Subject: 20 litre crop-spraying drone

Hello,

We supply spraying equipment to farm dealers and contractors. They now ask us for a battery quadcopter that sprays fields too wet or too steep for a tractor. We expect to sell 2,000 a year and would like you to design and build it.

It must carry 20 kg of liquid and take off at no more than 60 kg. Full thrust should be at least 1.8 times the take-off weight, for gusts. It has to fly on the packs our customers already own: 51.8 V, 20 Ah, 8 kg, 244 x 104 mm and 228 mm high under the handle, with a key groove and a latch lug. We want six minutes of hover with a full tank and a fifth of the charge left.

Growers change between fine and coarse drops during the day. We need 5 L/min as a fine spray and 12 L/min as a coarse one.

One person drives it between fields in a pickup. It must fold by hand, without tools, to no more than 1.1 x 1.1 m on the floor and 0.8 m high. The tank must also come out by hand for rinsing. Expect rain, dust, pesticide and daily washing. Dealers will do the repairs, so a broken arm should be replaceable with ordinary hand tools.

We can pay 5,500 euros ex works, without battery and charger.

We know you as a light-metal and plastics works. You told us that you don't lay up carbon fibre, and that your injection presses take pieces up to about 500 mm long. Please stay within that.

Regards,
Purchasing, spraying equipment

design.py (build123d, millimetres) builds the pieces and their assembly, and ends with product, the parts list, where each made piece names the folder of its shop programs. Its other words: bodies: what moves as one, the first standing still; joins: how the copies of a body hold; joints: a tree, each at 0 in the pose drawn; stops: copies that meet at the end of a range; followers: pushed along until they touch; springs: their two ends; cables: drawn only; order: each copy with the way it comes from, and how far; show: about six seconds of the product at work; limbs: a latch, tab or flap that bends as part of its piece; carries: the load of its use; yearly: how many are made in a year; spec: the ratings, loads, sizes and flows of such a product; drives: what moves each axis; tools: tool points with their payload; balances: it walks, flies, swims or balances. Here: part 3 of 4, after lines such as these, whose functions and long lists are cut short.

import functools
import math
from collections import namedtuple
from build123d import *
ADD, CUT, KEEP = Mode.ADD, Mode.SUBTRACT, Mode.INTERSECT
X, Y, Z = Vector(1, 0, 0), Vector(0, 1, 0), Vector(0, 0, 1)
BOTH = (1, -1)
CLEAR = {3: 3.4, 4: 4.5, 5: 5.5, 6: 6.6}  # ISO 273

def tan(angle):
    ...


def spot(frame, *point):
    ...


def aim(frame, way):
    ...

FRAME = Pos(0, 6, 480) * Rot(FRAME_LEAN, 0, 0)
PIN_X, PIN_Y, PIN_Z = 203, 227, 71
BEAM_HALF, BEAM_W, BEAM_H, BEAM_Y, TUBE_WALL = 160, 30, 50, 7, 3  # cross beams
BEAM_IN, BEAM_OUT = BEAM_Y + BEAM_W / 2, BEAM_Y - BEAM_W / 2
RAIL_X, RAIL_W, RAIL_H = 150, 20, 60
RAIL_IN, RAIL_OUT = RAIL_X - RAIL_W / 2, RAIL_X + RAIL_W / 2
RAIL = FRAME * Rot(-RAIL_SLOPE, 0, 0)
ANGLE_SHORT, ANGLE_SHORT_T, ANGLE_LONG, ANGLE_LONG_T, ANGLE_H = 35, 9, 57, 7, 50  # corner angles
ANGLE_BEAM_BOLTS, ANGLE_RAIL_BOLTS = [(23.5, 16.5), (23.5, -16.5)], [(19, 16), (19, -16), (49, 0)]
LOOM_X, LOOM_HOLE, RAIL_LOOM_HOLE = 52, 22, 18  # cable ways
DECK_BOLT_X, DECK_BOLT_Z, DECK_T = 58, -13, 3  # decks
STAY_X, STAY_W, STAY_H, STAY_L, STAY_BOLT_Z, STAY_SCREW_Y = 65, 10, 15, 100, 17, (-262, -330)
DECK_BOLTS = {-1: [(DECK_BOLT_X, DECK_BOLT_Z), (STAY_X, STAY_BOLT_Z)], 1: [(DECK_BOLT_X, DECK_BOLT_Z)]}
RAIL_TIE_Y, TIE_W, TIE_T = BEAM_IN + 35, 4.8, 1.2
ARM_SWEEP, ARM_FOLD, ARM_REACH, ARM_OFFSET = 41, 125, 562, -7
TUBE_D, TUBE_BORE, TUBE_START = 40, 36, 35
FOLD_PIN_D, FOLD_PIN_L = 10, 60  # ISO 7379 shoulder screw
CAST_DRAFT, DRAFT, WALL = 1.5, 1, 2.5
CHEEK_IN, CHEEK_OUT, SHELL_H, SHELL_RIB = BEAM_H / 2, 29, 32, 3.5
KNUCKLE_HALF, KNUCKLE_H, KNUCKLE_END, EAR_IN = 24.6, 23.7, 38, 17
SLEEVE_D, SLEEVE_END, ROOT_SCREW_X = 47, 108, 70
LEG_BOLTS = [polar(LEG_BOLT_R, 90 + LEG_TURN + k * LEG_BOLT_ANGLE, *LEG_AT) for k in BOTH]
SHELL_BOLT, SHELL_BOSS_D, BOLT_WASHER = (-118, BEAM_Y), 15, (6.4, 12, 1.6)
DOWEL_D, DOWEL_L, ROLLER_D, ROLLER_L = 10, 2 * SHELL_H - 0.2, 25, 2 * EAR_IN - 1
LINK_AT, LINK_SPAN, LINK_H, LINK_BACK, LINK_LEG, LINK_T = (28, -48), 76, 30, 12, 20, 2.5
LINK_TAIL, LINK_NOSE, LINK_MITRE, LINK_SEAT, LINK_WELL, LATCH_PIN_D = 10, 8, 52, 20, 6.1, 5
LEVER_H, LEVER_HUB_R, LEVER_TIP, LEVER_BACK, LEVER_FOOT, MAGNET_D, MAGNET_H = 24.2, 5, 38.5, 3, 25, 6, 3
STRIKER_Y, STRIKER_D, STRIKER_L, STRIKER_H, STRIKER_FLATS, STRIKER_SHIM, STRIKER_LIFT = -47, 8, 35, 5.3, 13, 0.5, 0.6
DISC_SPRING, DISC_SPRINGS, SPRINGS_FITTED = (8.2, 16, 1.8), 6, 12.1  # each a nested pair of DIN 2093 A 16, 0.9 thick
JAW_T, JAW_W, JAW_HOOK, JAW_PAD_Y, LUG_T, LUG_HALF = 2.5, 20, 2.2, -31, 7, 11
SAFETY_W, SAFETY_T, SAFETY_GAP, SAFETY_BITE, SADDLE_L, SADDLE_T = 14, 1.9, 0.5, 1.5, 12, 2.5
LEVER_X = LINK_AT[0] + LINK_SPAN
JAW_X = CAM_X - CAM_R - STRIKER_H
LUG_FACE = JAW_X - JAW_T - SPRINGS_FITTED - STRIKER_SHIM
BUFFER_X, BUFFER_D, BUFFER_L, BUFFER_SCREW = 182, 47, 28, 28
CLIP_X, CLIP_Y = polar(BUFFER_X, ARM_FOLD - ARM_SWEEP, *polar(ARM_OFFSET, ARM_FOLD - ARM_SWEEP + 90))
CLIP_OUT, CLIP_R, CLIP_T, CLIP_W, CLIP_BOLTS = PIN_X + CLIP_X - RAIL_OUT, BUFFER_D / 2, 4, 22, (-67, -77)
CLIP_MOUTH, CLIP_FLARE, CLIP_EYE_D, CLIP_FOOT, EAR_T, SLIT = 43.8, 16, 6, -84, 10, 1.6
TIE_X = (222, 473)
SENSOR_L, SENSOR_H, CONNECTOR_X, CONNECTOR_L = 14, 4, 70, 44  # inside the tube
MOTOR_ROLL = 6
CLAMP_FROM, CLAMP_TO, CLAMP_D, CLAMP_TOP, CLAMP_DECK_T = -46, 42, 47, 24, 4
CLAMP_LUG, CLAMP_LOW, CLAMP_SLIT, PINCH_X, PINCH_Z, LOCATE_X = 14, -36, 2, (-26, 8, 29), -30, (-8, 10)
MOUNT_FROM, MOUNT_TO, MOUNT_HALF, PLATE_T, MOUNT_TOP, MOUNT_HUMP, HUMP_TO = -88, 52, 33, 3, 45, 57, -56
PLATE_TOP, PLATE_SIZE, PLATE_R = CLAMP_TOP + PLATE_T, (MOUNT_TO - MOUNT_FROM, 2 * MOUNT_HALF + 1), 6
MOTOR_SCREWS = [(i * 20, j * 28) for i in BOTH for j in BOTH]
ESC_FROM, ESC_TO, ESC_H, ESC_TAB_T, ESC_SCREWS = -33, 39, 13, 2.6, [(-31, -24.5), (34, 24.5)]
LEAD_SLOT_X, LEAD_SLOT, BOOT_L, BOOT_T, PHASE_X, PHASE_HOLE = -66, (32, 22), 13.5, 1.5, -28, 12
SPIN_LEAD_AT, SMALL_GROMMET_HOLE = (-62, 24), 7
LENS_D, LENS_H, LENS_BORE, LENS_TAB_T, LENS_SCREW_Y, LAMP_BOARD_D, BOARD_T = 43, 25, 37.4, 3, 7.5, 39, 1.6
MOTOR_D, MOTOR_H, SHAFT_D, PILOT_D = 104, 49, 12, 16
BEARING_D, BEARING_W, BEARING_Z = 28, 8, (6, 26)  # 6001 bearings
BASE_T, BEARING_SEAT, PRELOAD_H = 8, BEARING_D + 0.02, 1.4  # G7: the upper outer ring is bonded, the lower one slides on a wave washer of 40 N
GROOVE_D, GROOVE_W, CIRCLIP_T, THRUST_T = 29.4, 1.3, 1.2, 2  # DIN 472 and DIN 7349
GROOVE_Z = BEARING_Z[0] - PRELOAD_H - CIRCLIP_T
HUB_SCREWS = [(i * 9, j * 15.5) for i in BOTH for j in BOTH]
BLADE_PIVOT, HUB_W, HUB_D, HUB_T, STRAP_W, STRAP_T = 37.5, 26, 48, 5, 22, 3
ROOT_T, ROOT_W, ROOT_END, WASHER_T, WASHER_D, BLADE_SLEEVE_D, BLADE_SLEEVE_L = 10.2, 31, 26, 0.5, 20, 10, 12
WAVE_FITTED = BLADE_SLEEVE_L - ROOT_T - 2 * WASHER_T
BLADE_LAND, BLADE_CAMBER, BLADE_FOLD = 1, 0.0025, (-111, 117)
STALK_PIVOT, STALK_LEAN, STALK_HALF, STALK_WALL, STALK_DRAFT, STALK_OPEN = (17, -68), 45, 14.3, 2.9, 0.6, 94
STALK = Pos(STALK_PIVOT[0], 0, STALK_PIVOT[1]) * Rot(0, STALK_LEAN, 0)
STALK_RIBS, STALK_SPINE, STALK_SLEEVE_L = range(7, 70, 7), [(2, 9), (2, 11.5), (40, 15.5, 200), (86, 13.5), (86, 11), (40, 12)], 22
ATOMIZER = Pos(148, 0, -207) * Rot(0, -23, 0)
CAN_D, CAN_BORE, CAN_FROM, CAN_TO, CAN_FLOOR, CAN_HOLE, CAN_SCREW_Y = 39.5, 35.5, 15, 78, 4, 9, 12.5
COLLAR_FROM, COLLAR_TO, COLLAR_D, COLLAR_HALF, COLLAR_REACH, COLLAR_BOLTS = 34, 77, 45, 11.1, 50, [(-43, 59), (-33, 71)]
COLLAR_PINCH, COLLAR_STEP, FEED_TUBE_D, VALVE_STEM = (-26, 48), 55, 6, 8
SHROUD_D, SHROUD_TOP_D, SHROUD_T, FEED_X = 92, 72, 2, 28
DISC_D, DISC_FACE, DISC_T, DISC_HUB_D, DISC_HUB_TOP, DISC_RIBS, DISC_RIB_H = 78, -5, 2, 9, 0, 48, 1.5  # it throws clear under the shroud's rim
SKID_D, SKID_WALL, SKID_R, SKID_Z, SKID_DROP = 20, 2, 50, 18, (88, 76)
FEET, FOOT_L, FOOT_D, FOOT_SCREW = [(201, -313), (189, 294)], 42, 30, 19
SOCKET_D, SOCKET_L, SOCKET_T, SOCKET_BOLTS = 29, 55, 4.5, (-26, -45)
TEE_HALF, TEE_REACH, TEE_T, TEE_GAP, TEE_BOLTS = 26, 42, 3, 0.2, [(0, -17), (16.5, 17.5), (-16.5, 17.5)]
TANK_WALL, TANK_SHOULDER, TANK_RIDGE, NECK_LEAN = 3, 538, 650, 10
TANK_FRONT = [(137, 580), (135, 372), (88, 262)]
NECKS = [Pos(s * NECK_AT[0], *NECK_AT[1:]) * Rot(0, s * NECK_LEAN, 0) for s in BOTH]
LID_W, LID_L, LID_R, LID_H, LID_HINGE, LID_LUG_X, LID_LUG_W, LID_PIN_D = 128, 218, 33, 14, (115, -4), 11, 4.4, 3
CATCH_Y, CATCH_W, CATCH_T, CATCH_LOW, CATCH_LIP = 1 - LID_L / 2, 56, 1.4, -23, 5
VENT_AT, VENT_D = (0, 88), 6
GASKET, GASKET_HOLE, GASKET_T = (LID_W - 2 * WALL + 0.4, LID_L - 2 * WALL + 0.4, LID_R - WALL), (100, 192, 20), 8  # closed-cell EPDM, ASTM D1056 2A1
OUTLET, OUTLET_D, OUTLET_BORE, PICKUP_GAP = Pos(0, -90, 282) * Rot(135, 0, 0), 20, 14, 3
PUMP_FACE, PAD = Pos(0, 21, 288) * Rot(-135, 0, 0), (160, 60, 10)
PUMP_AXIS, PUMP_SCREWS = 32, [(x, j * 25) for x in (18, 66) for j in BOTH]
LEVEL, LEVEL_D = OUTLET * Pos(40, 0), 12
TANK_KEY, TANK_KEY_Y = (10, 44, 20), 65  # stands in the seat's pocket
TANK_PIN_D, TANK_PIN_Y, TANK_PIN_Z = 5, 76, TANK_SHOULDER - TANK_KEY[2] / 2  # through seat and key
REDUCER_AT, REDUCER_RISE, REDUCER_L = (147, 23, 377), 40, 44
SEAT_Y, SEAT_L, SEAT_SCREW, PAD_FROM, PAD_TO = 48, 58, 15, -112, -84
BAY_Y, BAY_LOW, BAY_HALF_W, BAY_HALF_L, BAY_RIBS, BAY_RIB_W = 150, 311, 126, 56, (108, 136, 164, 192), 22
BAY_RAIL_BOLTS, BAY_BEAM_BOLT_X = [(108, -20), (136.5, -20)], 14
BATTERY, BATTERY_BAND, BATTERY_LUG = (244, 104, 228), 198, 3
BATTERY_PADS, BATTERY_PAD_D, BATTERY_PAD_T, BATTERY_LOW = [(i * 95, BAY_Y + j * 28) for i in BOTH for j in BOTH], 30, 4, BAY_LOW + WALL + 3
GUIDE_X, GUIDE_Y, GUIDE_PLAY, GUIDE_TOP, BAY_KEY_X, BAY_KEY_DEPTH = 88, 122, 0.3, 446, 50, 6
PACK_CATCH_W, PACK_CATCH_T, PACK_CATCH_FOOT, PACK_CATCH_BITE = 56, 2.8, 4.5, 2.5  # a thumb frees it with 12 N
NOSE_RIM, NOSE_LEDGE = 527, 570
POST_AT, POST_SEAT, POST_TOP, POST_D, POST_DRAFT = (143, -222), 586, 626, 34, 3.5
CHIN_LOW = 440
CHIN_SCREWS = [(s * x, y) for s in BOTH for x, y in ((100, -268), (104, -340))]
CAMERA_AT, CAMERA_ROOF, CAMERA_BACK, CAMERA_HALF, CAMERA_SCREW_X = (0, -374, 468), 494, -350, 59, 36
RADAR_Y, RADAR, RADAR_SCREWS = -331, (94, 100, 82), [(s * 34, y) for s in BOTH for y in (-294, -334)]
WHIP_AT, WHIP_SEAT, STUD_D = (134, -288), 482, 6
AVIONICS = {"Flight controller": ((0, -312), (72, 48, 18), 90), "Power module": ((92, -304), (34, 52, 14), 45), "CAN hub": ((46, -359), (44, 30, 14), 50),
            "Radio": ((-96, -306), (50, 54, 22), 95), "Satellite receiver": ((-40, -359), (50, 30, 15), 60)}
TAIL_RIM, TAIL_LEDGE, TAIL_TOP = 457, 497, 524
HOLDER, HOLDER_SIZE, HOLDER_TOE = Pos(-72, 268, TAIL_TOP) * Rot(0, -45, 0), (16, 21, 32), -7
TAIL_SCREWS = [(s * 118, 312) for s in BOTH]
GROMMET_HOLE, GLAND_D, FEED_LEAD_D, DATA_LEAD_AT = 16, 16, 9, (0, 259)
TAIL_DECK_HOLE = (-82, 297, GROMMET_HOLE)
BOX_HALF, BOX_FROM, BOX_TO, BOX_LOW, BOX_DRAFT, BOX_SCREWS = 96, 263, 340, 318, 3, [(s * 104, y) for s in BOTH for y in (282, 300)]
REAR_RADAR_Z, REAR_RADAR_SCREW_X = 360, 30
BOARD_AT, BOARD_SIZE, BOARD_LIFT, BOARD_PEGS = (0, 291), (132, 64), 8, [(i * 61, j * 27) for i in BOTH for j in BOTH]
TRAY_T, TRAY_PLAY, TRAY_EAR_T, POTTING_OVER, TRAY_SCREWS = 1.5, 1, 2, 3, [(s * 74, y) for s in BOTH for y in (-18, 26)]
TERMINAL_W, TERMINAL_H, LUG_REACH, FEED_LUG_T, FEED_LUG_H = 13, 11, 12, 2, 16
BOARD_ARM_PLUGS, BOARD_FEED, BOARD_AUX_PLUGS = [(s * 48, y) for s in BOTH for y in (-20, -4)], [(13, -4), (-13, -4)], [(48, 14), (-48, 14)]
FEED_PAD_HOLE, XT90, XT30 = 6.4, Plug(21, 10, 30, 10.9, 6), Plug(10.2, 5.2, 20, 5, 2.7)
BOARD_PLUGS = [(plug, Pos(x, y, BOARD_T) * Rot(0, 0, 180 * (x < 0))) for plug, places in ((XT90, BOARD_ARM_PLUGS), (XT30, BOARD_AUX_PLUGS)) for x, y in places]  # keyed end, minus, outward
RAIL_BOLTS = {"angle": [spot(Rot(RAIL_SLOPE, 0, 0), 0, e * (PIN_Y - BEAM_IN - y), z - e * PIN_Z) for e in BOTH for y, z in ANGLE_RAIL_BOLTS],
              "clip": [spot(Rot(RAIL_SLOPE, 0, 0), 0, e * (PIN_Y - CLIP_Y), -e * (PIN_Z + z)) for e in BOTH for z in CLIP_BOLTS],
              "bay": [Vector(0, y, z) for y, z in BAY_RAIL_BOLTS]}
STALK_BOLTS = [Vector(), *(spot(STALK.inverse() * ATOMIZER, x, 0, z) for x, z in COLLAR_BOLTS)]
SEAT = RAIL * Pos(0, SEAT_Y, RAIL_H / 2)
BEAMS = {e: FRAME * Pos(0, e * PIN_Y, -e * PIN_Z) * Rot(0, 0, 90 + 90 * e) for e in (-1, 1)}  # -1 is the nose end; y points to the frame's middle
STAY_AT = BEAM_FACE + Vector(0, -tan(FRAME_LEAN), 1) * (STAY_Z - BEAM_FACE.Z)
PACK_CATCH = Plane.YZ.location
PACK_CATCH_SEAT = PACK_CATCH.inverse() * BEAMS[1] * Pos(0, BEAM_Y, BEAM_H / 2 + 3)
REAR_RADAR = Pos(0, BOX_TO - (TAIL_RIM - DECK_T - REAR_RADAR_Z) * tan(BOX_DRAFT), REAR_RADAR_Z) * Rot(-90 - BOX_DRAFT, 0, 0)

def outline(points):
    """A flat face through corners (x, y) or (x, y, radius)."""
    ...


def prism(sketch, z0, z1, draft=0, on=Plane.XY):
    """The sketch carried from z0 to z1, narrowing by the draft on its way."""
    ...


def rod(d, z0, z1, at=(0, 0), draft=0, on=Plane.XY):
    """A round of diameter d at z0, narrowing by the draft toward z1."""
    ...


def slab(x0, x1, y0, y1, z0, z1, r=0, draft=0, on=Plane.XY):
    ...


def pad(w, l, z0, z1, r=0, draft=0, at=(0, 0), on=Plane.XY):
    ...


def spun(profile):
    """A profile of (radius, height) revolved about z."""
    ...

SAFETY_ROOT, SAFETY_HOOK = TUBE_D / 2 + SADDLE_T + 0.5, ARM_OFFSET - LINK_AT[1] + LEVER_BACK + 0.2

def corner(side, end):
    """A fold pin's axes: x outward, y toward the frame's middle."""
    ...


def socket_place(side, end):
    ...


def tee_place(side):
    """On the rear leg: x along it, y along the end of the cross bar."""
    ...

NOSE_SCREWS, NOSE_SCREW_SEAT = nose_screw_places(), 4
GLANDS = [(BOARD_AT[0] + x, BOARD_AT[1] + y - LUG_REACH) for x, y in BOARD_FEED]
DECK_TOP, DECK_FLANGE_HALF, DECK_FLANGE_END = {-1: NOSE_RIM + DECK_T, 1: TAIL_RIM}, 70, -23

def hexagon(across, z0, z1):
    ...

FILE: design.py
# ---- Bought units
def make_speed_controller():
    with BuildPart() as esc:
        add(slab(ESC_FROM, ESC_TO, -21, 21, 0, ESC_H, 3))
        add([pad(9, 10, 0, ESC_TAB_T, 2, at=p) for p in ESC_SCREWS])
        add([rod(CLEAR[3], 0, ESC_TAB_T, p) for p in ESC_SCREWS], mode=CUT)
    return esc.part


def make_lock_sensor():
    with BuildPart() as sensor:
        Cylinder(TUBE_BORE / 2 - 0.05, SENSOR_L)
        add(slab(-4, 4, TUBE_BORE / 2 - SENSOR_H, TUBE_BORE, -SENSOR_L, SENSOR_L), mode=KEEP)
    return sensor.part


def make_arm_connector():
    with BuildPart() as connector:
        add(pad(22, 11, 0, CONNECTOR_L, 4))
        add(pad(23, 12, CONNECTOR_L / 2 - 5, CONNECTOR_L / 2 + 5, 4))
    return connector.part


SPIN_MOTOR_Z, SPIN_MOTOR_L, SPINDLE_END = CAN_FROM + CAN_FLOOR, 48, DISC_FACE - 10


def make_atomizer_motor():
    with BuildPart() as motor:
        add([rod(35, 0, SPIN_MOTOR_L), rod(CAN_HOLE - 0.1, 0, -3)])
        add([rod(5.1, -3, SPIN_MOTOR_L - 3), rod(17.6, 8, 38), *(rod(3, 0, 7, (0, k * CAN_SCREW_Y)) for k in BOTH)], mode=CUT)
    return motor.part


def make_atomizer_rotor():
    with BuildPart() as rotor:
        add([rod(5, SPINDLE_END, SPIN_MOTOR_Z + SPIN_MOTOR_L - 4), rod(17, SPIN_MOTOR_Z + 8.1, SPIN_MOTOR_Z + 37.9), rod(8.4, DISC_HUB_TOP, 7)])
        add(slab(2, 4, -4, 4, SPINDLE_END, DISC_HUB_TOP), mode=CUT)
    return rotor.part


ELBOW, ELBOW_Z = Pos(FEED_X, 0, COLLAR_TO) * Rot(0, 0, -76), 15


def make_drip_valve():
    with BuildPart() as elbow:
        add([rod(8, 0, -VALVE_STEM), rod(14, 0, ELBOW_Z + 7), rod(12, 0, 13, (0, ELBOW_Z), on=Plane.XZ)])
        add([rod(5, -VALVE_STEM, ELBOW_Z + 3), rod(4.8, 0, 13, (0, ELBOW_Z), on=Plane.XZ)], mode=CUT)
    return elbow.part


PUMP_AXLE, PUMP_PORT_X, PUMP_PORT_Y = Plane.YZ.shift_origin((0, 0, PUMP_AXIS)), 114, 34


def make_pump():
    with BuildPart() as pump:
        add([slab(10, 74, -30, 30, 0, 4, 4), slab(14, 70, -12, 12, 4, 20), rod(40, 6, 84, on=PUMP_AXLE), pad(54, 54, 84, 102, 9, on=PUMP_AXLE), pad(38, 38, 102, 126, 8, on=PUMP_AXLE)])
        add([rod(24, 126, 136, draft=20, on=PUMP_AXLE), rod(18, -PUMP_PORT_Y, PUMP_PORT_Y, (PUMP_PORT_X, PUMP_AXIS), on=Plane.XZ)])
        add([rod(6, 102, 105, (i * 21, j * 21), on=PUMP_AXLE) for i in BOTH for j in BOTH])
        add([rod(6.1, 9, 110, on=PUMP_AXLE), rod(22.6, 20, 66, on=PUMP_AXLE), rod(30, 106, 122, on=PUMP_AXLE), rod(8, -PUMP_PORT_Y, PUMP_PORT_Y, (PUMP_PORT_X, PUMP_AXIS), on=Plane.XZ)], mode=CUT)
        add([rod(CLEAR[4], 0, 4, at) for at in PUMP_SCREWS], mode=CUT)
    return pump.part


def make_pump_rotor():
    with BuildPart() as rotor:
        add([rod(6, 10, 110, on=PUMP_AXLE), rod(22, 20.1, 65.9, on=PUMP_AXLE), rod(12, 106.5, 121.5, on=PUMP_AXLE)])
        add([pad(29, 2, 106.5, 121.5, on=PUMP_AXLE.location * Rot(0, 0, 60 * k + 30)) for k in range(3)])
    return rotor.part


METER = OUTLET * Pos(0, 8, 42)
NIPPLE_L, METER_Z = 16, 26


def make_outlet_filter():
    with BuildPart() as body:
        add([rod(34, 0, 6), rod(OUTLET_D, 0, -14), pad(34, 40, 6, 42, 9), rod(18, 20, 34, (0, 26), on=Plane.XZ), rod(27, 34, 44, (0, 26), on=Plane.XZ)])
        add([rod(OUTLET_BORE, -14, 34), rod(16, 42, 30, (0, 8))], mode=CUT)
    return body.part


def make_suction_elbow():
    """Pushed into the outlet, with its mitred mouth just over the sump's floor."""
    knee = Plane.XZ.shift_origin((0, 0, -24))
    with BuildPart() as elbow:
        add([rod(OUTLET_BORE + 0.04, -2, -14), rod(17, -14, -33), rod(14, 0, 60, on=knee)])
        add([rod(11.5, -2, -30), rod(11, 0, 60, on=knee)], mode=CUT)
        split(bisect_by=Plane(OUTLET.inverse() * Pos(0, 0, TANK_FRONT[2][1] + TANK_WALL + PICKUP_GAP)))
    return elbow.part


def make_back_nut(d, across, height):
    with BuildPart() as nut:
        add(hexagon(across, 0, height))
        Hole(d / 2)
    return nut.part


def make_nipple():
    with BuildPart() as nipple:
        add([hexagon(19, 0, NIPPLE_L), rod(16, -10, NIPPLE_L + 9)])
        Hole(5)
    return nipple.part


METER_STEM, METER_PORT = 58, 24
METER_LINE = Plane.XZ.shift_origin((0, 0, METER_Z)).location * Rot(-25, 0, 0)


def make_flow_meter():
    with BuildPart() as meter:
        add([rod(22, 0, METER_Z), rod(18, -METER_STEM, 0, on=METER_LINE), pad(42, 31, -28, 8, 10, on=METER_LINE), pad(50, 38, -19, -14, 12, on=METER_LINE)])
        add([rod(18, 8, METER_PORT, (k * 11, 0), on=METER_LINE) for k in BOTH])
        add([rod(16, 0, 10), rod(10, 0, METER_Z), rod(12, -METER_STEM, 0, on=METER_LINE), pad(32, 14, -10, 4, on=METER_LINE), *(rod(8, 2, METER_PORT, (k * 11, 0), on=METER_LINE) for k in BOTH)], mode=CUT)
    return meter.part


def make_bleed_valve():
    with BuildPart() as valve:
        add([rod(12, 0, -8), rod(16, 0, 14), rod(20, -30, 30, (0, 14), on=Plane.YZ), *(rod(24, k * 16, k * 26, (0, 14), on=Plane.YZ) for k in BOTH)])
    return valve.part


def make_level_switch():
    with BuildPart() as switch:
        add([rod(LEVEL_D, 0, -30), rod(24, 0, 5), rod(18, 5, 20), rod(9, 0, -18, (0, 12), on=Plane.XZ)])
    return switch.part


def make_hose_reducer():
    with BuildPart() as reducer:
        add([rod(17, 0, 4), rod(21, 4, 22), rod(21, 22, 27, draft=30), rod(15, 27, REDUCER_L - 3), rod(12, REDUCER_L - 3, REDUCER_L)])
        Hole(3)
    return reducer.part


LEAD_PLUG_L = 44


def make_lead_plug():
    with BuildPart() as plug:
        add(rod(14, -6, 6))
        add([rod(12, k * 6, k * LEAD_PLUG_L / 2, draft=7) for k in BOTH])
    return plug.part


def make_tank_pin():
    """Its two sprung balls stand behind the seat, and its ring hangs down."""
    with BuildPart() as pin:
        add([rod(TANK_PIN_D, 0, -RAIL_W - 6), rod(8, 0, 2), pad(6, 3, 2, 10)])
        with Locations((0, 0, -RAIL_W - 0.4)), PolarLocations(TANK_PIN_D / 2 - 0.6, 2, 90):
            Sphere(1.25)
        with Locations(Plane.XZ * Pos(-7.5, 14)):
            Torus(10.25, 0.75)
    return pin.part


BATTERY_SOCKET = (0, 32)


def make_battery():
    w, l, h = BATTERY
    with BuildPart() as battery:
        add(pad(w, l, 0, h, 8))
        chamfer(battery.edges().group_by(Axis.Z)[-1], 4)
        add([pad(w + 4, l + 3, BATTERY_BAND - 8, BATTERY_BAND, 8), pad(PACK_CATCH_W + 6, 2 * BATTERY_LUG, BATTERY_BAND, BATTERY_BAND - 8, draft=10, at=(0, l / 2))])
        add(pad(8, 2 * BAY_KEY_DEPTH, 0, 150, at=(BAY_KEY_X, l / 2)), mode=CUT)
        add([rod(9, h - 38, h - 20, (i * (w / 2 - 2), j * (l / 2 - 10))) for i in BOTH for j in BOTH])
        add(prism(outline([(-82, h), (-60, h + 30, 10), (60, h + 30, 10), (82, h), (66, h), (52, h + 20, 6), (-52, h + 20, 6), (-66, h)]), -2, 24, on=Plane.XZ))
        add([pad(44, 16, h, h - 14, 3, at=BATTERY_SOCKET), slab(-w / 2, 1 - w / 2, 8, 30, h - 20, h - 8), rod(14, h, h - 1, (-100, 0))], mode=CUT)
    return battery.part


def make_battery_plug():
    with BuildPart() as plug:
        add([pad(44.06, 16.06, 0, -13, 3), pad(52, 24, 0, 16, 5, 4), pad(58, 10, 1, 12, 1)])
    return plug.part

def make_battery_pad():
    with BuildPart() as cushion:
        add(rod(BATTERY_PAD_D, 0, BATTERY_PAD_T))
    return cushion.part


def make_feed_terminal():
    with BuildPart() as terminal:
        add([pad(TERMINAL_W, TERMINAL_W, 0, TERMINAL_H), rod(FEED_PAD_HOLE - 0.2, 0, -BOARD_T - 1)])
        add(rod(6, TERMINAL_H, 0.5), mode=CUT)
    return terminal.part


def make_feed_lug():
    with BuildPart() as lug:
        add([slab(-6, 6, -LUG_REACH - 1, 6, 0, FEED_LUG_T, 3), rod(7.5, 0, FEED_LUG_H, (0, -LUG_REACH))])
        add([rod(6.4, 0, FEED_LUG_T), rod(5.5, FEED_LUG_H, FEED_LUG_H - 11, (0, -LUG_REACH))], mode=CUT)
    return lug.part


def make_terminal_boot():
    """Stretched by 6 per cent over the terminal and over the lug's barrel."""
    half, top, grip = TERMINAL_W / 2, TERMINAL_H + FEED_LUG_H, 0.4
    with BuildPart() as boot:
        add(slab(-half - 1.5, half + 1.5, -LUG_REACH - 6.5, half + 1.5, POTTING_OVER, TERMINAL_H + 8, 2))
        add(rod(FEED_LEAD_D + 3, POTTING_OVER, top + 5, (0, -LUG_REACH)))
        add([slab(grip - half, half - grip, -LUG_REACH - 5, half - grip, POTTING_OVER, TERMINAL_H + 6.5), rod(7, 0, top, (0, -LUG_REACH)), rod(FEED_LEAD_D, top, top + 5, (0, -LUG_REACH))], mode=CUT)
    return boot.part


def make_plug(size):
    x, y = size.length / 2, size.width / 2
    with BuildPart() as plug:
        add(prism(outline([(-x, -y), (x - 3, -y), (x, 2 - y), (x, y - 2), (x - 3, y), (-x, y)]), 0, size.height))
    return plug.part


def make_module(w, l, h, fan=False):
    with BuildPart() as module:
        add(pad(w, l, 0, h, 3))
        chamfer(module.edges().group_by(Axis.Z)[-1], 1)
        add([pad(w / 2, 8, 4, 10, at=(0, k * l / 2)) for k in BOTH], mode=CUT)
        if fan:
            add(rod(36, h, h - 6) - rod(14, h, h - 6), mode=CUT)
    return module.part


def make_gimbal_yoke():
    roof = CAMERA_ROOF - CAMERA_AT[2]
    with BuildPart() as yoke:
        add([pad(110, 24, roof, roof - 6, 3), *(slab(k * 49, k * 55, -10, 10, -12, roof - 1) for k in BOTH)])
        add([rod(8.1, -53, 53, on=Plane.YZ), *(rod(3, roof, roof - 6, (k * CAMERA_SCREW_X, 0)) for k in BOTH)], mode=CUT)
    return yoke.part


def make_camera():
    with BuildPart() as camera:
        add([pad(26, 28, -48.9, 48.9, 9, on=Plane.YZ), rod(8, -52.9, 52.9, on=Plane.YZ)])
        add([rod(d, 0, 16, (x, 0), on=Plane.XZ) for x, d in ((-34, 21), (0, 17), (34, 21))])
        add([rod(d, 14, 16, (x, 0), on=Plane.XZ) for x, d in ((-34, 16), (0, 11), (34, 16))], mode=CUT)
    return camera.part


def make_headlamp():
    with BuildPart() as lamp:
        add(spun([(0, 0), (7.95, 0), (7.95, 3, 1), (0, 3)]))
    return lamp.part


def make_radar():
    w, l, h = RADAR
    with BuildPart() as radar:
        add(pad(w, l, 0, -h, 8))
        chamfer(radar.edges().group_by(Axis.Z)[0], 3)
        add(pad(w - 22, h - 14, l / 2, l / 2 + 4, 6, 20, (0, -h / 2), Plane.XZ))
        add([rod(5, l / 2 - 3, l / 2 + 1.5, (i * 40, -h / 2 + j * 30), on=Plane.XZ) for i in BOTH for j in BOTH])
        add([rod(4, 0, -10, (x, y - RADAR_Y)) for x, y in RADAR_SCREWS], mode=CUT)
    return radar.part


def make_rear_radar():
    with BuildPart() as radar:
        add([pad(110, 70, 0, 14, 8), pad(96, 58, 14, 20, 8, 20)])
        add([rod(4, 0, 10, (k * REAR_RADAR_SCREW_X, 0)) for k in BOTH], mode=CUT)
    return radar.part


def make_satellite_antenna():
    with BuildPart() as antenna:
        add([rod(22, 0, 35), rod(POST_D - 2 * WALL - 0.3, 0, 2), rod(STUD_D, 0, -11)])
    return antenna.part


def make_whip_aerial():
    with BuildPart() as aerial:
        add(spun([(0, 11), (STUD_D / 2, 11), (STUD_D / 2, 0), (5.5, 0), (5.5, -50), (4.5, -54), (4.5, -160, 3), (0, -160)]))
    return aerial.part


# ---- Assembly: every copy's place, its body, its joins and its step
PLACES, BODIES, STANDARD = {}, {"frame": []}, {}
JOINS, JOINTS, STOPS, DRIVES, LIMBS, SPRINGS, FOLLOWERS, CABLES, ORDER = ([] for _ in range(9))
CORNERS = {"front left": (1, -1), "front right": (-1, -1), "rear left": (1, 1), "rear right": (-1, 1)}
PROPELLER_POSE = {"front left": (106, 8, -7), "front right": (85, 3, -3), "rear left": (75, 11, -12), "rear right": (98, -1, -4)}  # hub, then each blade
CATCH_OPEN, PACK_CATCH_OPEN, SAFETY_OPEN, LEVER_OPEN, LINK_OPEN, REAR_SPLAY = 7, 4.2, 6, 100, 20, 24
SCREW_KINDS = {"Cap screw": "ISO4762 M", "Button screw": "ISO7380 M", "Frame screw": "ISO7380 M", "Tapping screw": "TAPPING "}  # frame screws: 10.9, black zinc flake


class Bench:
    """Steps that put pieces together, on the aircraft or aside."""

    def __init__(self, body="frame", steps=None):
        self.body, self.steps = body, [] if steps is None else steps

    def put(self, name, place, way=Z, travel=60, body=None, join=None, along_with=False):
        PLACES.setdefault(name, []).append(place)
        copy = f"{name}-{len(PLACES[name])}"
        BODIES.setdefault(body or self.body, []).append(copy)
        if along_with:
            self.steps[-1]["put"].append(copy)
        elif isinstance(way, dict):
            self.steps.append({"put": [copy], **way})
        elif isinstance(way, list):
            self.steps.append({"put": [copy], "path": way})
        else:
            self.steps.append({"put": [copy], "from": aim(place, way), "travel": travel})
        if join:
            JOINS.append([copy, *join])
        return copy

    def fit(self, name, bench, way, travel=None):
        move = {"from": way, "travel": travel} if travel else {"path": way}
        self.steps += [{"group": name, "steps": bench.steps}, {"put": ["@" + name], **move}]

    def sleeves(self, name, tube, frame, way, feet):
        """Pushed in through one wall with retaining compound, so that the tube's bolts can't crush it."""
        for foot in feet:
            self.put(name, frame * Plane(foot, z_dir=way).location, join=(tube, "glue"))

    def nut(self, d, frame, at, way):
        STANDARD[f"Lock nut M{d}"] = {"bought": f"ISO10511 M{d}", "finish": "stainless steel"}
        return self.put(f"Lock nut M{d}", frame * Plane(at, z_dir=way).location, travel=14)

    def screw(self, kind, d, length, frame, at, way, grip=None, body=None):
        """A screw whose head bears at that point and looks that way; with a grip, its nut too."""
        name = f"{kind} {d}x{length}"
        STANDARD[name] = {"bought": f"{SCREW_KINDS[kind]}{d}x{length}", "finish": "blackened steel" if kind == "Frame screw" else "stainless steel"}
        copy = self.put(name, frame * Plane(at, z_dir=way).location, travel=length + 2, body=body)
        if grip:
            self.nut(d, frame, Vector(at) - way * grip, -way)
        return copy


def arm_place(side, end):
    return corner(side, end) * Rot(0, 0, -ARM_SWEEP)


def mount_place(side, end):
    return arm_place(side, end) * Pos(ARM_REACH, ARM_OFFSET) * Rot(90 + 90 * side * end - side * MOTOR_ROLL, 0, 0)


HERE = Location()
craft = Bench(steps=ORDER)


def build_frame():
    for end, beam in BEAMS.items():
        bench = craft if end < 0 else Bench()
        tube = bench.put("Cross beam", beam)
        bench.sleeves("Bay sleeve", tube, beam, -Z, [(s * BAY_BEAM_BOLT_X, BEAM_Y, BEAM_H / 2 - TUBE_WALL) for s in BOTH if end > 0])
        bench.sleeves("Beam sleeve", tube, beam, -Y, [(s * (RAIL_IN - x), BEAM_IN - TUBE_WALL, z) for s in BOTH for x, z in ANGLE_BEAM_BOLTS])
        bench.sleeves("Deck sleeve", tube, beam, Y, [(s * x, BEAM_OUT + TUBE_WALL, z) for s in BOTH for x, z in DECK_BOLTS[end]])
        for side in BOTH:
            bench.put("Loom grommet", beam * Pos(side * LOOM_X, BEAM_Y, BEAM_H / 2), join=(tube, "snap"))
            bench.put("Loom bush", beam * Pos(side * (RAIL_X - 1), BEAM_IN - TUBE_WALL) * Rot(90, 0, 0), [aim(beam, -Y) * 5, aim(beam, X) * side * 30], join=(tube, "glue"))
            angle = corner(side, end) * Pos(RAIL_IN - PIN_X, BEAM_IN) * Rot(0, 180, 0)
            bench.put("Corner angle", angle, Y)
            for x, z in ANGLE_BEAM_BOLTS:
                bench.screw("Frame screw", 6, 50, angle, (x, ANGLE_SHORT_T, z), Y, ANGLE_SHORT_T + BEAM_W)
        if end > 0:
            craft.fit("rear beam", bench, aim(FRAME, Y), 90)
        for side in BOTH:
            if end < 0:
                rail, place = Bench(), RAIL * Pos(side * RAIL_X, 0)
                box = rail.put("Side rail", place)
                for kind, points in RAIL_BOLTS.items():
                    rail.sleeves("Rail sleeve" if kind == "angle" else "Small rail sleeve", box, place, X, [p + X * (TUBE_WALL - RAIL_W / 2) for p in points])
                craft.fit(f"rail {len(PLACES['Side rail'])}", rail, X * side, 60)
            for y, z in ANGLE_RAIL_BOLTS:
                craft.screw("Frame screw", 6, 35, corner(side, end), (RAIL_OUT - PIN_X, BEAM_IN + y, z), X, RAIL_W + ANGLE_LONG_T)
    for side, end in CORNERS.values():
        build_hinge_block(side, end)


def build_hinge_block(side, end):
    """Three hollow dowels keep the two shells' pin bores in line, and two of them carry the block's shear into the beam."""
    place, up, seat = corner(side, end), Z * -side * end, SHELL_H + BOLT_WASHER[2]
    craft.put("Hinge shell A", place)
    craft.put("Hinge shell B", place, -Z)
    for at in (SHELL_BOLT, *LEG_BOLTS):
        craft.put("Shell dowel", place * Plane(Vector(at) - up * DOWEL_L / 2, z_dir=up).location, travel=70)
        craft.put("Washer M6", place * Plane(Vector(at) + up * SHELL_H, z_dir=up).location, travel=10)
    craft.put("Washer M6", place * Plane(Vector(SHELL_BOLT) - up * SHELL_H, z_dir=-up).location, travel=10)
    craft.screw("Cap screw", 6, 80, place, Vector(SHELL_BOLT) + up * seat, up, 2 * seat)
    craft.put("Leg socket", socket_place(side, end), -Z)
    for at in LEG_BOLTS:
        craft.screw("Cap screw", 6, 80, place, Vector(at) + up * seat, up, seat + SHELL_H + SOCKET_T)


def build_clips():
    for side, end in CORNERS.values():
        clip = FRAME * Plane((side * RAIL_OUT, end * (PIN_Y - CLIP_Y), -end * PIN_Z), x_dir=X * side, z_dir=Y * side * end).location
        craft.put("Arm clip", clip, X)
        for y in CLIP_BOLTS:
            craft.screw("Button screw", 4, 30, clip, (-RAIL_W, y, 0), -X, RAIL_W + CLIP_T)


def build_landing_gear():
    skids = {}
    for side, name in ((1, "Skid left"), (-1, "Skid right")):
        bench = Bench()
        skids[side] = bench.put(name, HERE)
        for x, y in FEET:
            foot = Pos(side * x, y, SKID_Z) * Rot(90, 0, 0)
            bench.put("Foot", foot, {"along": skids[side]}, join=(skids[side], "clamp"))
            bench.screw("Button screw", 3, 16, foot, (side * EAR_T / 2, FOOT_SCREW, 0), X * side, EAR_T)
        craft.fit(name.lower(), bench, aim(FRAME, -Z), 80)
        for end in BOTH:
            for z in SOCKET_BOLTS:
                half = SOCKET_D / 2 + z * tan(DRAFT)
                out = X * -side * end
                craft.screw("Button screw", 4, 35, socket_place(side, end), out * half + Z * z, out, 2 * half)
    for half in BOTH:
        for side in BOTH:
            craft.put("Tee half", tee_place(side) * Rot(0, 90 - 90 * side * half, 0), join=(skids[side], "clamp"))
        if half > 0:
            craft.put("Cross bar", HERE, aim(tee_place(1), -Z))
    for side in BOTH:
        for at in TEE_BOLTS:
            craft.screw("Button screw", 3, 12, tee_place(side), (*at, TEE_GAP + TEE_T), Z, 2 * (TEE_GAP + TEE_T))


def build_motor(name, place):
    arm, rotor = f"{name} arm", f"{name} rotor"
    motor, bell = Bench(arm), Bench(rotor)
    turned = place * Rot(0, 0, PROPELLER_POSE[name][0])
    base = motor.put("Motor base", place)
    cap = bell.put("Motor bell", turned)
    shaft = bell.put("Motor shaft", turned, join=(cap, "press"))
    magnets = bell.put("Magnet ring", turned, -Z, join=(cap, "glue"))
    for z in reversed(BEARING_Z):
        if z == BEARING_Z[0]:
            motor.put("Bearing spacer", place * Pos(0, 0, z + BEARING_W), -Z, body=rotor)
        motor.put("Bearing outer ring", place * Pos(0, 0, z), -Z, join=(base, "glue") if z == BEARING_Z[1] else None)
        motor.put("Bearing inner ring", place * Pos(0, 0, z), body=rotor, join=(shaft, "press"), along_with=True)
    motor.put("Preload washer", place * Pos(0, 0, BEARING_Z[0] - PRELOAD_H), -Z)
    motor.put("Circlip", place * Pos(0, 0, GROOVE_Z), -Z, join=(base, "snap"))
    stator = motor.put("Stator", place, join=(base, "glue"))
    motor.fit(f"{name} bell", bell, aim(place, Z), 70)
    motor.put("Thrust washer", place * Pos(0, 0, BEARING_Z[0] - THRUST_T), -Z, body=rotor)
    motor.screw("Button screw", 5, 10, place, (0, 0, BEARING_Z[0] - THRUST_T), -Z, body=rotor)
    side, end = CORNERS[name]
    # hover at 52.8 kg takes 129 N, 2480 rpm and 6.2 N m; full speed gives 270 N
    JOINTS.append({"name": rotor, "type": "hinge", "on": arm, "moves": rotor, "at": place.position, "axis": aim(place, Z * side * end)})
    DRIVES.append({"joint": rotor, "by": [stator, magnets], "rated": 6.5, "peak": 13, "speed": 3600 * 6})
    return motor


def build_propeller(name, place):
    """Bolted together and balanced aside; its lock nuts then lie in wells of the bell."""
    rotor, (side, end), (turn, *spread) = f"{name} rotor", CORNERS[name], PROPELLER_POSE[name]
    bench, hub = Bench(rotor), place * Pos(0, 0, MOTOR_H) * Rot(0, 0, turn)
    bench.put("Hub plate", hub)
    top = HUB_T + BLADE_SLEEVE_L
    for k, lag in enumerate(spread):
        pivot, body = hub * Rot(0, 0, 180 * k) * Pos(BLADE_PIVOT, 0, HUB_T), f"{name} blade {k + 1}"
        bench.put("Blade sleeve", pivot)
        bench.put("Blade washer", pivot)
        moulding = Bench(body)
        bush = moulding.put("Blade bush", pivot * Pos(0, 0, WASHER_T))
        moulding.put("Blade CCW" if side * end > 0 else "Blade CW", pivot * Pos(0, 0, WASHER_T + ROOT_T / 2) * Rot(0, 0, lag), join=(bush, "overmould"))
        bench.fit(body, moulding, aim(pivot, Z), 40)
        washer = bench.put("Blade washer", pivot * Pos(0, 0, WASHER_T + ROOT_T))
        bench.put("Wave spring", pivot * Pos(0, 0, BLADE_SLEEVE_L - WAVE_FITTED))
        JOINTS.append({"name": body, "type": "hinge", "on": rotor, "moves": body, "at": pivot.position, "axis": aim(pivot, Z), "range": sorted(side * end * fold - lag for fold in BLADE_FOLD), "holds_by": [washer, bush]})
    bench.put("Hub strap", hub * Pos(0, 0, top))
    for k in BOTH:
        bench.put("Blade bolt", hub * Pos(k * BLADE_PIVOT, 0, top + STRAP_T))
        bench.nut(5, hub, (k * BLADE_PIVOT, 0, 0), -Z)
    craft.fit(f"{name} propeller", bench, aim(hub, Z), 40)
    for at in HUB_SCREWS:
        craft.screw("Cap screw", 4, 14, hub, (*at, HUB_T), Z, body=rotor)


def build_atomizer(name, mount):
    stalk, disc, place = f"{name} stalk", f"{name} disc", mount * ATOMIZER
    bench = Bench(stalk)
    can = bench.put("Atomizer can", place)
    motor = bench.put("Atomizer motor", place * Pos(0, 0, SPIN_MOTOR_Z), travel=110)
    rotor = bench.put("Atomizer rotor", place, body=disc, along_with=True)
    bench.put("Atomizer collar", place, join=(can, "clamp"))
    bench.screw("Button screw", 4, 30, place, (COLLAR_PINCH[0], -COLLAR_HALF, COLLAR_PINCH[1]), -Y, 2 * COLLAR_HALF)
    bench.put("Shroud", place, -Z)
    bench.put("Feed funnel", place, -Z)
    for k in BOTH:
        bench.screw("Button screw", 3, 25, place, (0, k * CAN_SCREW_Y, 0), -Z)
    spinner = Bench(disc, bench.steps)
    spinner.put("Disc", place, -Z)
    spinner.nut(5, place, (0, 0, DISC_FACE - DISC_T), -Z)
    bench.put("Atomizer cap", place * Pos(0, 0, CAN_TO), join=(can, "press"))
    bench.put("Drip valve", place * ELBOW)
    leg = bench.put("Stalk", mount * STALK, aim(STALK.inverse() * ATOMIZER, -X))
    bench.put("Stalk sleeve", mount * STALK * Pos(0, STALK_SLEEVE_L / 2) * Rot(90, 0, 0), -Y, 20)
    for p in STALK_BOLTS[1:]:
        half = STALK_HALF - (p.Z + 31) * tan(STALK_DRAFT)
        bench.screw("Button screw", 4, 35, mount * STALK, p - Y * half, -Y, 2 * half)
    JOINTS.append({"name": stalk, "type": "hinge", "on": f"{name} arm", "moves": stalk, "at": (mount * STALK).position, "axis": aim(mount, Y), "range": [-71, 132],
                   "holds_by": [f"Stalk cheek-{len(PLACES['Stalk cheek'])}", leg]})
    JOINTS.append({"name": disc, "type": "hinge", "on": stalk, "moves": disc, "at": place.position, "axis": aim(place, Z)})
    # 0.12 N m spins up 3 L/min at 15000 rpm, or a pump's whole 7.5 L/min at 6000
    DRIVES.append({"joint": disc, "by": [motor, rotor], "rated": 0.12, "peak": 0.3, "speed": 15000 * 6})
    return bench


def before_folding(name):
    """The latch is open and the blades lie back. The rear arm folds first, out of the way of the front arm's stalk."""
    (side, end), (turn, *spread), rear = CORNERS[name], PROPELLER_POSE[name], name.replace("front", "rear")
    pose = {f"{name} safety": SAFETY_OPEN, f"{name} lever": LEVER_OPEN, f"{name} link": LINK_OPEN, f"{name} rotor": (90 - REAR_SPLAY * side * (end > 0) - turn) * side * end}
    pose |= {f"{name} blade {k + 1}": way * 90 - spread[k] for k, way in enumerate(BOTH)}
    return pose | ({**before_folding(rear), f"{rear} fold": ARM_FOLD} if end < 0 else {})


def build_striker(name, arm, root):
    place, body = arm_place(*CORNERS[name]), f"{name} striker"
    lug, slider = place * Plane((LUG_FACE, STRIKER_Y, 0), x_dir=Z, z_dir=X).location, Bench(body, arm.steps)
    arm.put("Striker shim", lug, travel=40)
    spring = arm.put("Striker spring", lug * Pos(0, 0, STRIKER_SHIM), travel=40)
    slider.put("Striker jaw", place * Pos(JAW_X, STRIKER_Y), X, 30)
    striker = slider.put("Striker", lug * Pos(0, 0, JAW_X - LUG_FACE), travel=40)
    nut = slider.nut(STRIKER_D, lug, (0, 0, -LUG_T - STRIKER_LIFT), -Z)
    solid = DISC_SPRINGS * DISC_SPRING[2] - SPRINGS_FITTED
    JOINTS.append({"name": body, "type": "slide", "on": arm.body, "moves": body, "at": lug.position, "axis": aim(lug, Z), "range": [solid, STRIKER_LIFT]})
    STOPS.append({"joint": body, "at": STRIKER_LIFT, "between": [nut, root]})
    SPRINGS.append({"copy": spring, "from": [arm.body, spot(lug, 0, 0, STRIKER_SHIM)], "to": [body, spot(lug, 0, 0, STRIKER_SHIM + SPRINGS_FITTED)]})
    return striker


def build_latch(name, striker):
    side, end = CORNERS[name]
    place, up, latch = arm_place(side, end), Z * -side * end, Bench(f"{name} link")
    link_place = place * Pos(*LINK_AT)
    lever_place = link_place * Pos(LINK_SPAN, 0)
    latch.put("Latch link", link_place)
    lever = latch.put("Latch lever", lever_place, Y, body=f"{name} lever")
    latch.put("Lock magnet", place * Plane((LEVER_X + LEVER_FOOT, ARM_OFFSET - TUBE_D / 2 - MAGNET_H - 0.2, 0), z_dir=Y).location, body=f"{name} lever", join=(lever, "glue"))
    latch.put("Lever pin", lever_place * Plane(up * LINK_H / 2, z_dir=up).location)
    latch.nut(4, lever_place, up * -LINK_H / 2, -up)
    craft.fit(f"{name} latch", latch, [aim(place, X) * (JAW_HOOK + 1), aim(place, -Y) * 40])
    craft.put("Link pin", link_place * Plane(up * LINK_SEAT, z_dir=up).location)
    craft.nut(4, link_place, up * -LINK_SEAT, -up)
    JOINTS.append({"name": f"{name} link", "type": "hinge", "on": "frame", "moves": f"{name} link", "at": link_place.position, "axis": aim(place, -Z), "range": [0, 23],
                   "after": {f"{name} safety": SAFETY_OPEN, f"{name} lever": LEVER_OPEN}, "holds_by": "hand"})
    JOINTS.append({"name": f"{name} lever", "type": "hinge", "on": f"{name} link", "moves": f"{name} lever", "at": lever_place.position, "axis": aim(place, -Z), "range": [0, 103],
                   "after": {f"{name} safety": SAFETY_OPEN}, "holds_by": [lever, striker]})
    FOLLOWERS.append({"joint": f"{name} striker", "between": [striker, lever], "toward": 1})
    return lever


def build_pod(name, arm, tube):
    side, end = CORNERS[name]
    mount, lamp = mount_place(side, end), Bench(arm.body)
    arm.put("Motor clamp", mount, X, 100, join=(tube, "clamp"))
    plate = arm.put("Heat plate", mount * Pos(0, 0, CLAMP_TOP))
    arm.put("Lead boot", mount * Pos(LEAD_SLOT_X, 0, PLATE_TOP), join=(plate, "press"))
    arm.put("Pod grommet", mount * Pos(*SPIN_LEAD_AT, PLATE_TOP), join=(plate, "snap"))
    arm.put("Speed controller", mount * Pos(0, 0, PLATE_TOP))
    for at in ESC_SCREWS:
        arm.screw("Cap screw", 3, 10, mount, (*at, PLATE_TOP + ESC_TAB_T), Z)
    arm.put("Mount cover", mount)
    for at in MOTOR_SCREWS:
        arm.put("Motor sleeve", mount * Pos(*at, PLATE_TOP))
    arm.fit(f"{name} motor", build_motor(name, mount * Pos(0, 0, MOUNT_TOP)), aim(mount, Z), 40)
    for at in MOTOR_SCREWS:
        arm.screw("Cap screw", 4, 30, mount, (*at, CLAMP_TOP - CLAMP_DECK_T), -Z)
    for x in LOCATE_X:
        arm.screw("Button screw", 3, 6, mount, (x, -CLAMP_D / 2, 0), -Y)
    for y, way in ((CLAMP_LUG + PLATE_T, -Z), (-CLAMP_LUG, Z)) * (end < 0):
        arm.put("Stalk cheek", mount * Pos(0, y) * Rot(90, 0, 0), way)
    for x in PINCH_X:
        cheeks = end < 0 < x
        arm.screw("Button screw", 4, 40 if cheeks else 35, mount, (x, -CLAMP_LUG - PLATE_T * cheeks, PINCH_Z), -Y, 2 * (CLAMP_LUG + PLATE_T * cheeks))
    face = mount * Plane.YZ.offset(CLAMP_TO).location
    lens = lamp.put("Lamp lens", face)
    lamp.put("Lamp board", face, -Z, join=(lens, "glue"))
    arm.fit(f"{name} lamp", lamp, aim(mount, X), 40)
    for k in BOTH:
        arm.screw("Button screw", 3, 8, face, (k * LENS_SCREW_Y, PINCH_Z, LENS_TAB_T), Z)
    if end < 0:
        arm.fit(f"{name} atomizer", build_atomizer(name, mount), aim(mount, -Z), 50)
        arm.screw("Button screw", 4, 40, mount * STALK, (0, -CLAMP_LUG - PLATE_T, 0), -Y, 2 * (CLAMP_LUG + PLATE_T))


def on_tube(name, x):
    """At x along the arm: z runs out along the tube, y points to the latch."""
    return arm_place(*CORNERS[name]) * Plane((x, ARM_OFFSET, 0), x_dir=Z, z_dir=X).location


def build_arm(name):
    (side, end), body = CORNERS[name], f"{name} arm"
    place, mount, up = arm_place(side, end), mount_place(side, end), Z * -side * end
    arm, boom = Bench(body), Bench(body)
    root = arm.put("Arm root", place)
    for turn in (0, 180):
        arm.put("Fold bush", place * Rot(turn, 0, 0) * Pos(0, 0, KNUCKLE_H), join=(root, "press"))
    striker = build_striker(name, arm, root)
    tube = boom.put("Arm tube", mount)
    boom.put("Lock sensor", on_tube(name, LEVER_X + LEVER_FOOT), -Z, 110, join=(tube, "glue"))  # feels the shut lever's magnet through the wall
    arm.fit(f"{name} tube", boom, aim(place, X), 90)
    JOINS.append([tube, root, "glue"])
    arm.put("Set screw", place * Plane((ROOT_SCREW_X, ARM_OFFSET + TUBE_D / 2 + 4, 0), z_dir=Y).location)
    ring = arm.put("Buffer ring", on_tube(name, BUFFER_X), travel=460, join=(tube, "clamp"))
    arm.screw("Button screw", 3, 16, on_tube(name, BUFFER_X), (up.Z * EAR_T / 2, BUFFER_SCREW, 0), X * up.Z, EAR_T)
    for x in TIE_X * (end < 0):
        arm.put("Cable tie", place * Plane((x, ARM_OFFSET, 0), x_dir=Y * up.Z, z_dir=X).location, {"in_place": "tied"}, join=(tube, "clamp"))
    build_pod(name, arm, tube)
    arm.put("Arm connector", on_tube(name, CONNECTOR_X), -Z, 140)  # hangs in the leads, and comes out through the knuckle
    arm.put("Lead roller", place * Pos(0, 0, -ROLLER_L / 2), -X, 40)

    craft.fit(body, arm, aim(place, X), 80)
    craft.put("Fold pin", place * Plane(up * FOLD_PIN_L / 2, z_dir=up).location, travel=80)
    craft.nut(8, place, up * -FOLD_PIN_L / 2, -up)
    lever = build_latch(name, striker)
    finger = on_tube(name, LEVER_X + LEVER_TIP + SAFETY_GAP)
    catch = craft.put("Safety catch", finger, Y, 30, body, (tube, "glue"))
    LIMBS.append({"name": f"{name} safety", "of": catch, "box": [[-SAFETY_W, SAFETY_ROOT, -3], [SAFETY_W, SAFETY_HOOK + 11, 3]],
                  "at": spot(finger, 0, SAFETY_ROOT, SAFETY_T / 2), "axis": aim(finger, X), "range": [0, SAFETY_OPEN]})
    JOINTS.insert(0, {"name": f"{name} fold", "type": "hinge", "on": "frame", "moves": body, "at": place.position, "axis": aim(place, Z), "range": [0, ARM_FOLD],
                      "after": before_folding(name), "holds_by": [lever, striker]})
    STOPS.extend([{"joint": f"{name} fold", "at": 0, "between": [root, root.replace("Arm root", "Hinge shell A")]},
                  {"joint": f"{name} fold", "at": ARM_FOLD, "between": [ring, ring.replace("Buffer ring", "Arm clip")]}, {"joint": f"{name} lever", "at": 0, "between": [lever, tube]}])
    build_propeller(name, mount * Pos(0, 0, MOUNT_TOP))


def build_deck(end, nuts):
    bench, top = Bench(), DECK_TOP[end]
    plate = bench.put("Nose deck" if end < 0 else "Tail deck", HERE)
    for at, way in nuts:
        bench.put("Clinch nut", Plane((*at, top if way.Z > 0 else top - DECK_T), z_dir=way).location, join=(plate, "press"))
    for x, y in TRAY_SCREWS * (end > 0):
        bench.put("Standoff", Pos(BOARD_AT[0] + x, BOARD_AT[1] + y, top - DECK_T), -Z, join=(plate, "press"))
    for side in BOTH * (end < 0):
        bench.put("Deck stay", Pos(STAY_AT + X * side * STAY_X))
        for y in STAY_SCREW_Y:
            bench.screw("Button screw", 4, 10, HERE, (side * STAY_X, y, top - DECK_T), -Z)
    craft.fit(plate[:-2].lower(), bench, aim(FRAME, Y * end), 60)
    for side in BOTH:
        craft.screw("Button screw", 5, 40, BEAMS[end], (side * DECK_BOLT_X, BEAM_IN, DECK_BOLT_Z), Y, BEAM_W + DECK_T)
        if end < 0:
            craft.screw("Button screw", 5, 40, BEAMS[end], (side * STAY_X, BEAM_IN, STAY_BOLT_Z), Y)
    return plate


def build_nose():
    plate = build_deck(-1, [(at, Z) for at in CHIN_SCREWS])
    for name, (at, _, _) in AVIONICS.items():
        craft.put(name, Pos(*at, DECK_TOP[-1]), join=(plate, "glue"))  # foam tape
    chin, cover, camera = Bench(), Bench(), Pos(*CAMERA_AT)
    chin.put("Chin", HERE)
    yoke = chin.put("Gimbal yoke", camera, -Z, 80)
    head = chin.put("Camera", camera, body="camera", along_with=True)
    for side in BOTH:
        chin.put("Headlamp", camera * Plane.XZ.location * Pos(side * 34, 0, 14), body="camera", join=(head, "glue"))
        chin.screw("Button screw", 3, 8, HERE, (side * CAMERA_SCREW_X, CAMERA_AT[1], CAMERA_ROOF + WALL), Z)
        chin.put("Whip aerial", Pos(side * WHIP_AT[0], WHIP_AT[1], WHIP_SEAT), -Z)
        chin.nut(STUD_D, HERE, (side * WHIP_AT[0], WHIP_AT[1], WHIP_SEAT + WALL), Z)
    chin.put("Radar", Pos(0, RADAR_Y, CHIN_LOW), -Z)
    for at in RADAR_SCREWS:
        chin.screw("Button screw", 4, 10, HERE, (*at, CHIN_LOW + WALL), Z)
    craft.fit("chin", chin, -Z, 100)
    for at in CHIN_SCREWS:
        craft.screw("Button screw", 4, 8, HERE, (*at, NOSE_RIM - WALL), -Z)
    shell = cover.put("Nose cover", HERE)
    for side in BOTH:
        seat = Pos(side * POST_AT[0], POST_AT[1], POST_SEAT)
        cover.put("Satellite antenna", seat)
        cover.nut(STUD_D, seat, (0, 0, -WALL), -Z)
        cover.put("Antenna post", seat, join=(shell, "glue"))
    craft.fit("nose cover", cover, Z, 90)
    for place in NOSE_SCREWS:
        craft.screw("Tapping screw", 2.9, 13, place, (0, 0, NOSE_SCREW_SEAT), Z)
    JOINTS.append({"name": "camera pitch", "type": "hinge", "on": "frame", "moves": "camera", "at": CAMERA_AT, "axis": X, "range": [-15, 75]})
    DRIVES.append({"joint": "camera pitch", "by": [yoke, head], "rated": 0.1, "peak": 0.25, "speed": 60})


BOARD = Pos(*BOARD_AT, TAIL_RIM - DECK_T + BOARD_LIFT)
SPRAY_DRIVER, SPRAY_DRIVER_SIZE = Pos(0, 296, TAIL_RIM - DECK_T) * Rot(180, 0, 0), (110, 46, 30)


def build_bay():
    bench = Bench()
    bay = bench.put("Battery bay", HERE)
    for at in BATTERY_PADS:
        bench.put("Battery pad", Pos(*at, BAY_LOW + WALL), travel=170, join=(bay, "glue"))
    craft.fit("battery bay", bench, [aim(FRAME, Z) * 2, Y * -65, Z * 260])
    catch = craft.put("Battery catch", PACK_CATCH, Y)
    y, z = BAY_Y + BATTERY[1] / 2 + BATTERY_LUG + 2, PACK_CATCH_SEAT.position.Y + 5
    LIMBS.append({"name": "battery catch", "of": catch, "box": [[y - 6, z, -PACK_CATCH_W], [y + 3, z + 70, PACK_CATCH_W]], "at": (0, y, z), "axis": -X, "range": [0, PACK_CATCH_OPEN]})
    for side in BOTH:
        grip = BEAM_H + 3 + PACK_CATCH_FOOT
        craft.screw("Cap screw", 5, 70, BEAMS[1], (side * BAY_BEAM_BOLT_X, BEAM_Y, grip - BEAM_H / 2), Z, grip)
        for y, z in BAY_RAIL_BOLTS:
            craft.screw("Button screw", 4, 30, RAIL, (side * RAIL_OUT, y, z), X * side, RAIL_W + WALL + 0.2)


def build_board():
    wired, potted = Bench(), Bench()
    board = wired.put("Distribution board", BOARD)
    for plug, place in BOARD_PLUGS:
        wired.put("Arm plug" if plug == XT90 else "Outlet plug", BOARD * place, join=(board, "solder"))
    for at in BOARD_FEED:
        wired.put("Feed terminal", BOARD * Pos(*at, BOARD_T), join=(board, "solder"))
    tray = potted.put("Board tray", BOARD)
    potted.fit("distribution board", wired, Z, 30)
    JOINS.append([board, potted.put("Potting", BOARD, {"in_place": "poured"}, join=(tray, "glue")), "glue"])
    craft.fit("potted board", potted, Z, 60)
    for at in TRAY_SCREWS:
        craft.screw("Button screw", 3, 8, BOARD, (*at, TRAY_EAR_T), Z)
    for at in BOARD_FEED:
        foot = BOARD * Pos(*at, BOARD_T)
        lug = craft.put("Feed lug", foot * Pos(0, 0, TERMINAL_H))
        craft.screw("Button screw", 6, 10, foot, (0, 0, TERMINAL_H + FEED_LUG_T), Z)
        craft.put("Terminal boot", foot, join=(lug, "press"))

def build_tail():
    plate = build_deck(1, [*((at, Z) for at in BOX_SCREWS), *((at, -Z) for at in TAIL_SCREWS)])
    craft.put("Grommet", Pos(*TAIL_DECK_HOLE[:2], TAIL_RIM), join=(plate, "snap"))
    build_bay()
    build_board()
    craft.put("Spray driver", SPRAY_DRIVER, join=(plate, "glue"))  # thermal tape
    housing, cover = Bench(), Bench()
    housing.put("Tail housing", HERE)
    housing.put("Rear radar", REAR_RADAR)
    for side in BOTH:
        housing.screw("Button screw", 4, 10, REAR_RADAR, (side * REAR_RADAR_SCREW_X, 0, -WALL), -Z)
    craft.fit("tail housing", housing, -Z, 60)
    for at in BOX_SCREWS:
        craft.screw("Button screw", 4, 10, HERE, (*at, TAIL_RIM - DECK_T - 3), -Z)
    hood = cover.put("Tail cover", HERE)
    cover.put("Data grommet", Pos(*DATA_LEAD_AT, TAIL_TOP), join=(hood, "snap"))
    cover.put("Plug holder", HOLDER, join=(hood, "glue"))
    for at in GLANDS:
        cover.put("Gland", Pos(*at, TAIL_TOP))
        cover.put("Gland nut", Pos(*at, TAIL_TOP - WALL) * Rot(180, 0, 30))
    craft.fit("tail cover", cover, Z, 90)
    for at in TAIL_SCREWS:
        craft.screw("Button screw", 4, 8, HERE, (*at, TAIL_RIM + WALL), Z)


PUMPS = {side: PUMP_FACE * Pos(0, 0, PAD[2]) * Rot(0, 0, 90 - 90 * side) for side in BOTH}
METER_PLACE = METER * Pos(0, 0, NIPPLE_L)


def through_neck(place, inward):
    """The way to a place inside the tank, through its left neck."""
    lifted, below = spot(place, 0, 0, inward), spot(NECKS[0], 0, 0, -120)
    return [lifted - place.position, below - lifted, aim(NECKS[0], Z) * 190]


def back_nut(bench, name, wall):
    nut = wall * Pos(0, 0, -TANK_WALL) * Rot(180, 0, 0)
    bench.put(name, nut, through_neck(nut, 40))


REDUCERS = {side: Pos(side * REDUCER_AT[0], *REDUCER_AT[1:]) * Rot(90 - REDUCER_RISE, 0, 0) for side in BOTH}
LEAD_PLUGS = {"level": Plane((38, -148, 318), z_dir=(0, -5, 3)).location, "meter": Plane((-4, -226, 352), z_dir=(0, -2, 3)).location,
              **{side: Plane((side * 16, 185, 296), z_dir=-Y).location for side in BOTH}}


def build_tank():
    bench = Bench()
    tank = bench.put("Tank", HERE)
    for k, side in enumerate(BOTH):
        seat = SEAT * Pos(side * RAIL_X, 0)
        JOINS.append([tank, craft.put("Tank seat", seat), "rests"])
        for j in BOTH:
            craft.screw("Tapping screw", 3.9, 9.5, seat, (0, j * SEAT_SCREW, WALL), Z)
        JOINS.append([tank, craft.put("Tank pad", Pos(side * RAIL_X, 0), join=(f"Side rail-{k + 1}", "glue")), "rests"])
    bench.put("Pump pad", PUMP_FACE, join=(tank, "weld"))
    rings = [bench.put("Neck ring", neck, join=(tank, "weld")) for neck in NECKS]  # hot-plate welds
    for side in BOTH:
        bench.put("Tank key", Pos(side * RAIL_X, TANK_KEY_Y, TANK_SHOULDER - TANK_KEY[2] / 2), -Z, join=(tank, "weld"))
    outlet = Bench()
    strainer = outlet.put("Outlet filter", OUTLET)
    outlet.put("Nipple", METER)
    outlet.put("Flow meter", METER_PLACE)
    outlet.put("Bleed valve", METER_PLACE * METER_LINE * Pos(0, 0, -METER_STEM) * Rot(180, 0, 0))
    bench.fit("outlet", outlet, aim(OUTLET, Z), 40)
    back_nut(bench, "Outlet nut", OUTLET)
    bench.put("Suction elbow", OUTLET, through_neck(OUTLET, -40), join=(strainer, "press"))
    bench.put("Level switch", LEVEL)
    back_nut(bench, "Sensor nut", LEVEL)
    for side, word in zip(BOTH, ("left", "right")):
        case = bench.put("Pump", PUMPS[side])
        rotor = bench.put("Pump rotor", PUMPS[side], body=f"{word} pump", along_with=True)
        for at in PUMP_SCREWS:
            bench.screw("Tapping screw", 3.9, 13, PUMPS[side], (*at, 4), Z)
        JOINTS.append({"name": f"{word} pump", "type": "hinge", "on": "frame", "moves": f"{word} pump", "at": spot(PUMPS[side], 50, 0, PUMP_AXIS), "axis": X})
        DRIVES.append({"joint": f"{word} pump", "by": [case, rotor], "rated": 0.2, "peak": 0.4, "speed": 3500 * 6})
    build_lids(bench, rings)
    # With the battery out, its pins drawn, and its two hoses and four leads unplugged, the whole tank lifts out: up, back and up.
    craft.fit("tank", bench, [Z * 230, Y * 50, Z * 270])
    for k, side in enumerate(BOTH, 1):
        craft.put("Tank pin", Plane((side * RAIL_OUT, TANK_PIN_Y, TANK_PIN_Z), x_dir=Z, z_dir=X * side).location * Pos(0, 0, -0.4), travel=30, join=(f"Tank seat-{k}", "snap"))
        craft.put("Hose reducer", REDUCERS[side], [X * side * 12, Z * -60])
        craft.put("Rail tie", BEAMS[-1] * Plane((side * RAIL_X, RAIL_TIE_Y, 0), x_dir=X * side, z_dir=Y * -side).location, {"in_place": "tied"}, join=(f"Side rail-{k}", "tie"))
    for place in LEAD_PLUGS.values():
        craft.put("Lead plug", place, travel=10)


def build_lids(bench, rings):
    for side, neck, ring, word in zip(BOTH, NECKS, rings, ("left", "right")):
        top = Bench(f"{word} lid")
        lid = top.put("Lid", neck)
        top.put("Lid gasket", neck * Pos(0, 0, LID_H - WALL - GASKET_T), -Z, join=(lid, "press"))
        top.put("Vent valve", neck * Pos(*VENT_AT, LID_H), join=(lid, "snap"))
        bench.fit(f"{word} lid", top, aim(neck, Z), 50)
        bench.put("Lid pin", neck * Plane((-18, *LID_HINGE), z_dir=X).location, Z * side, 40, join=(ring, "press"))
        LIMBS.append({"name": f"{word} catch", "of": lid, "box": [[-CATCH_W, CATCH_Y - CATCH_LIP - 1, CATCH_LOW - 1], [CATCH_W, CATCH_Y + 2, -0.2]],
                      "at": spot(neck, 0, CATCH_Y, -0.2), "axis": aim(neck, -X), "range": [0, CATCH_OPEN]})
        JOINTS.append({"name": f"{word} lid", "type": "hinge", "on": "frame", "moves": f"{word} lid", "at": spot(neck, 0, *LID_HINGE), "axis": aim(neck, -X), "range": [0, 189],
                       "after": {f"{word} catch": CATCH_OPEN}, "holds_by": [lid, ring]})


BATTERY_PLACE = Pos(0, BAY_Y, BATTERY_LOW)
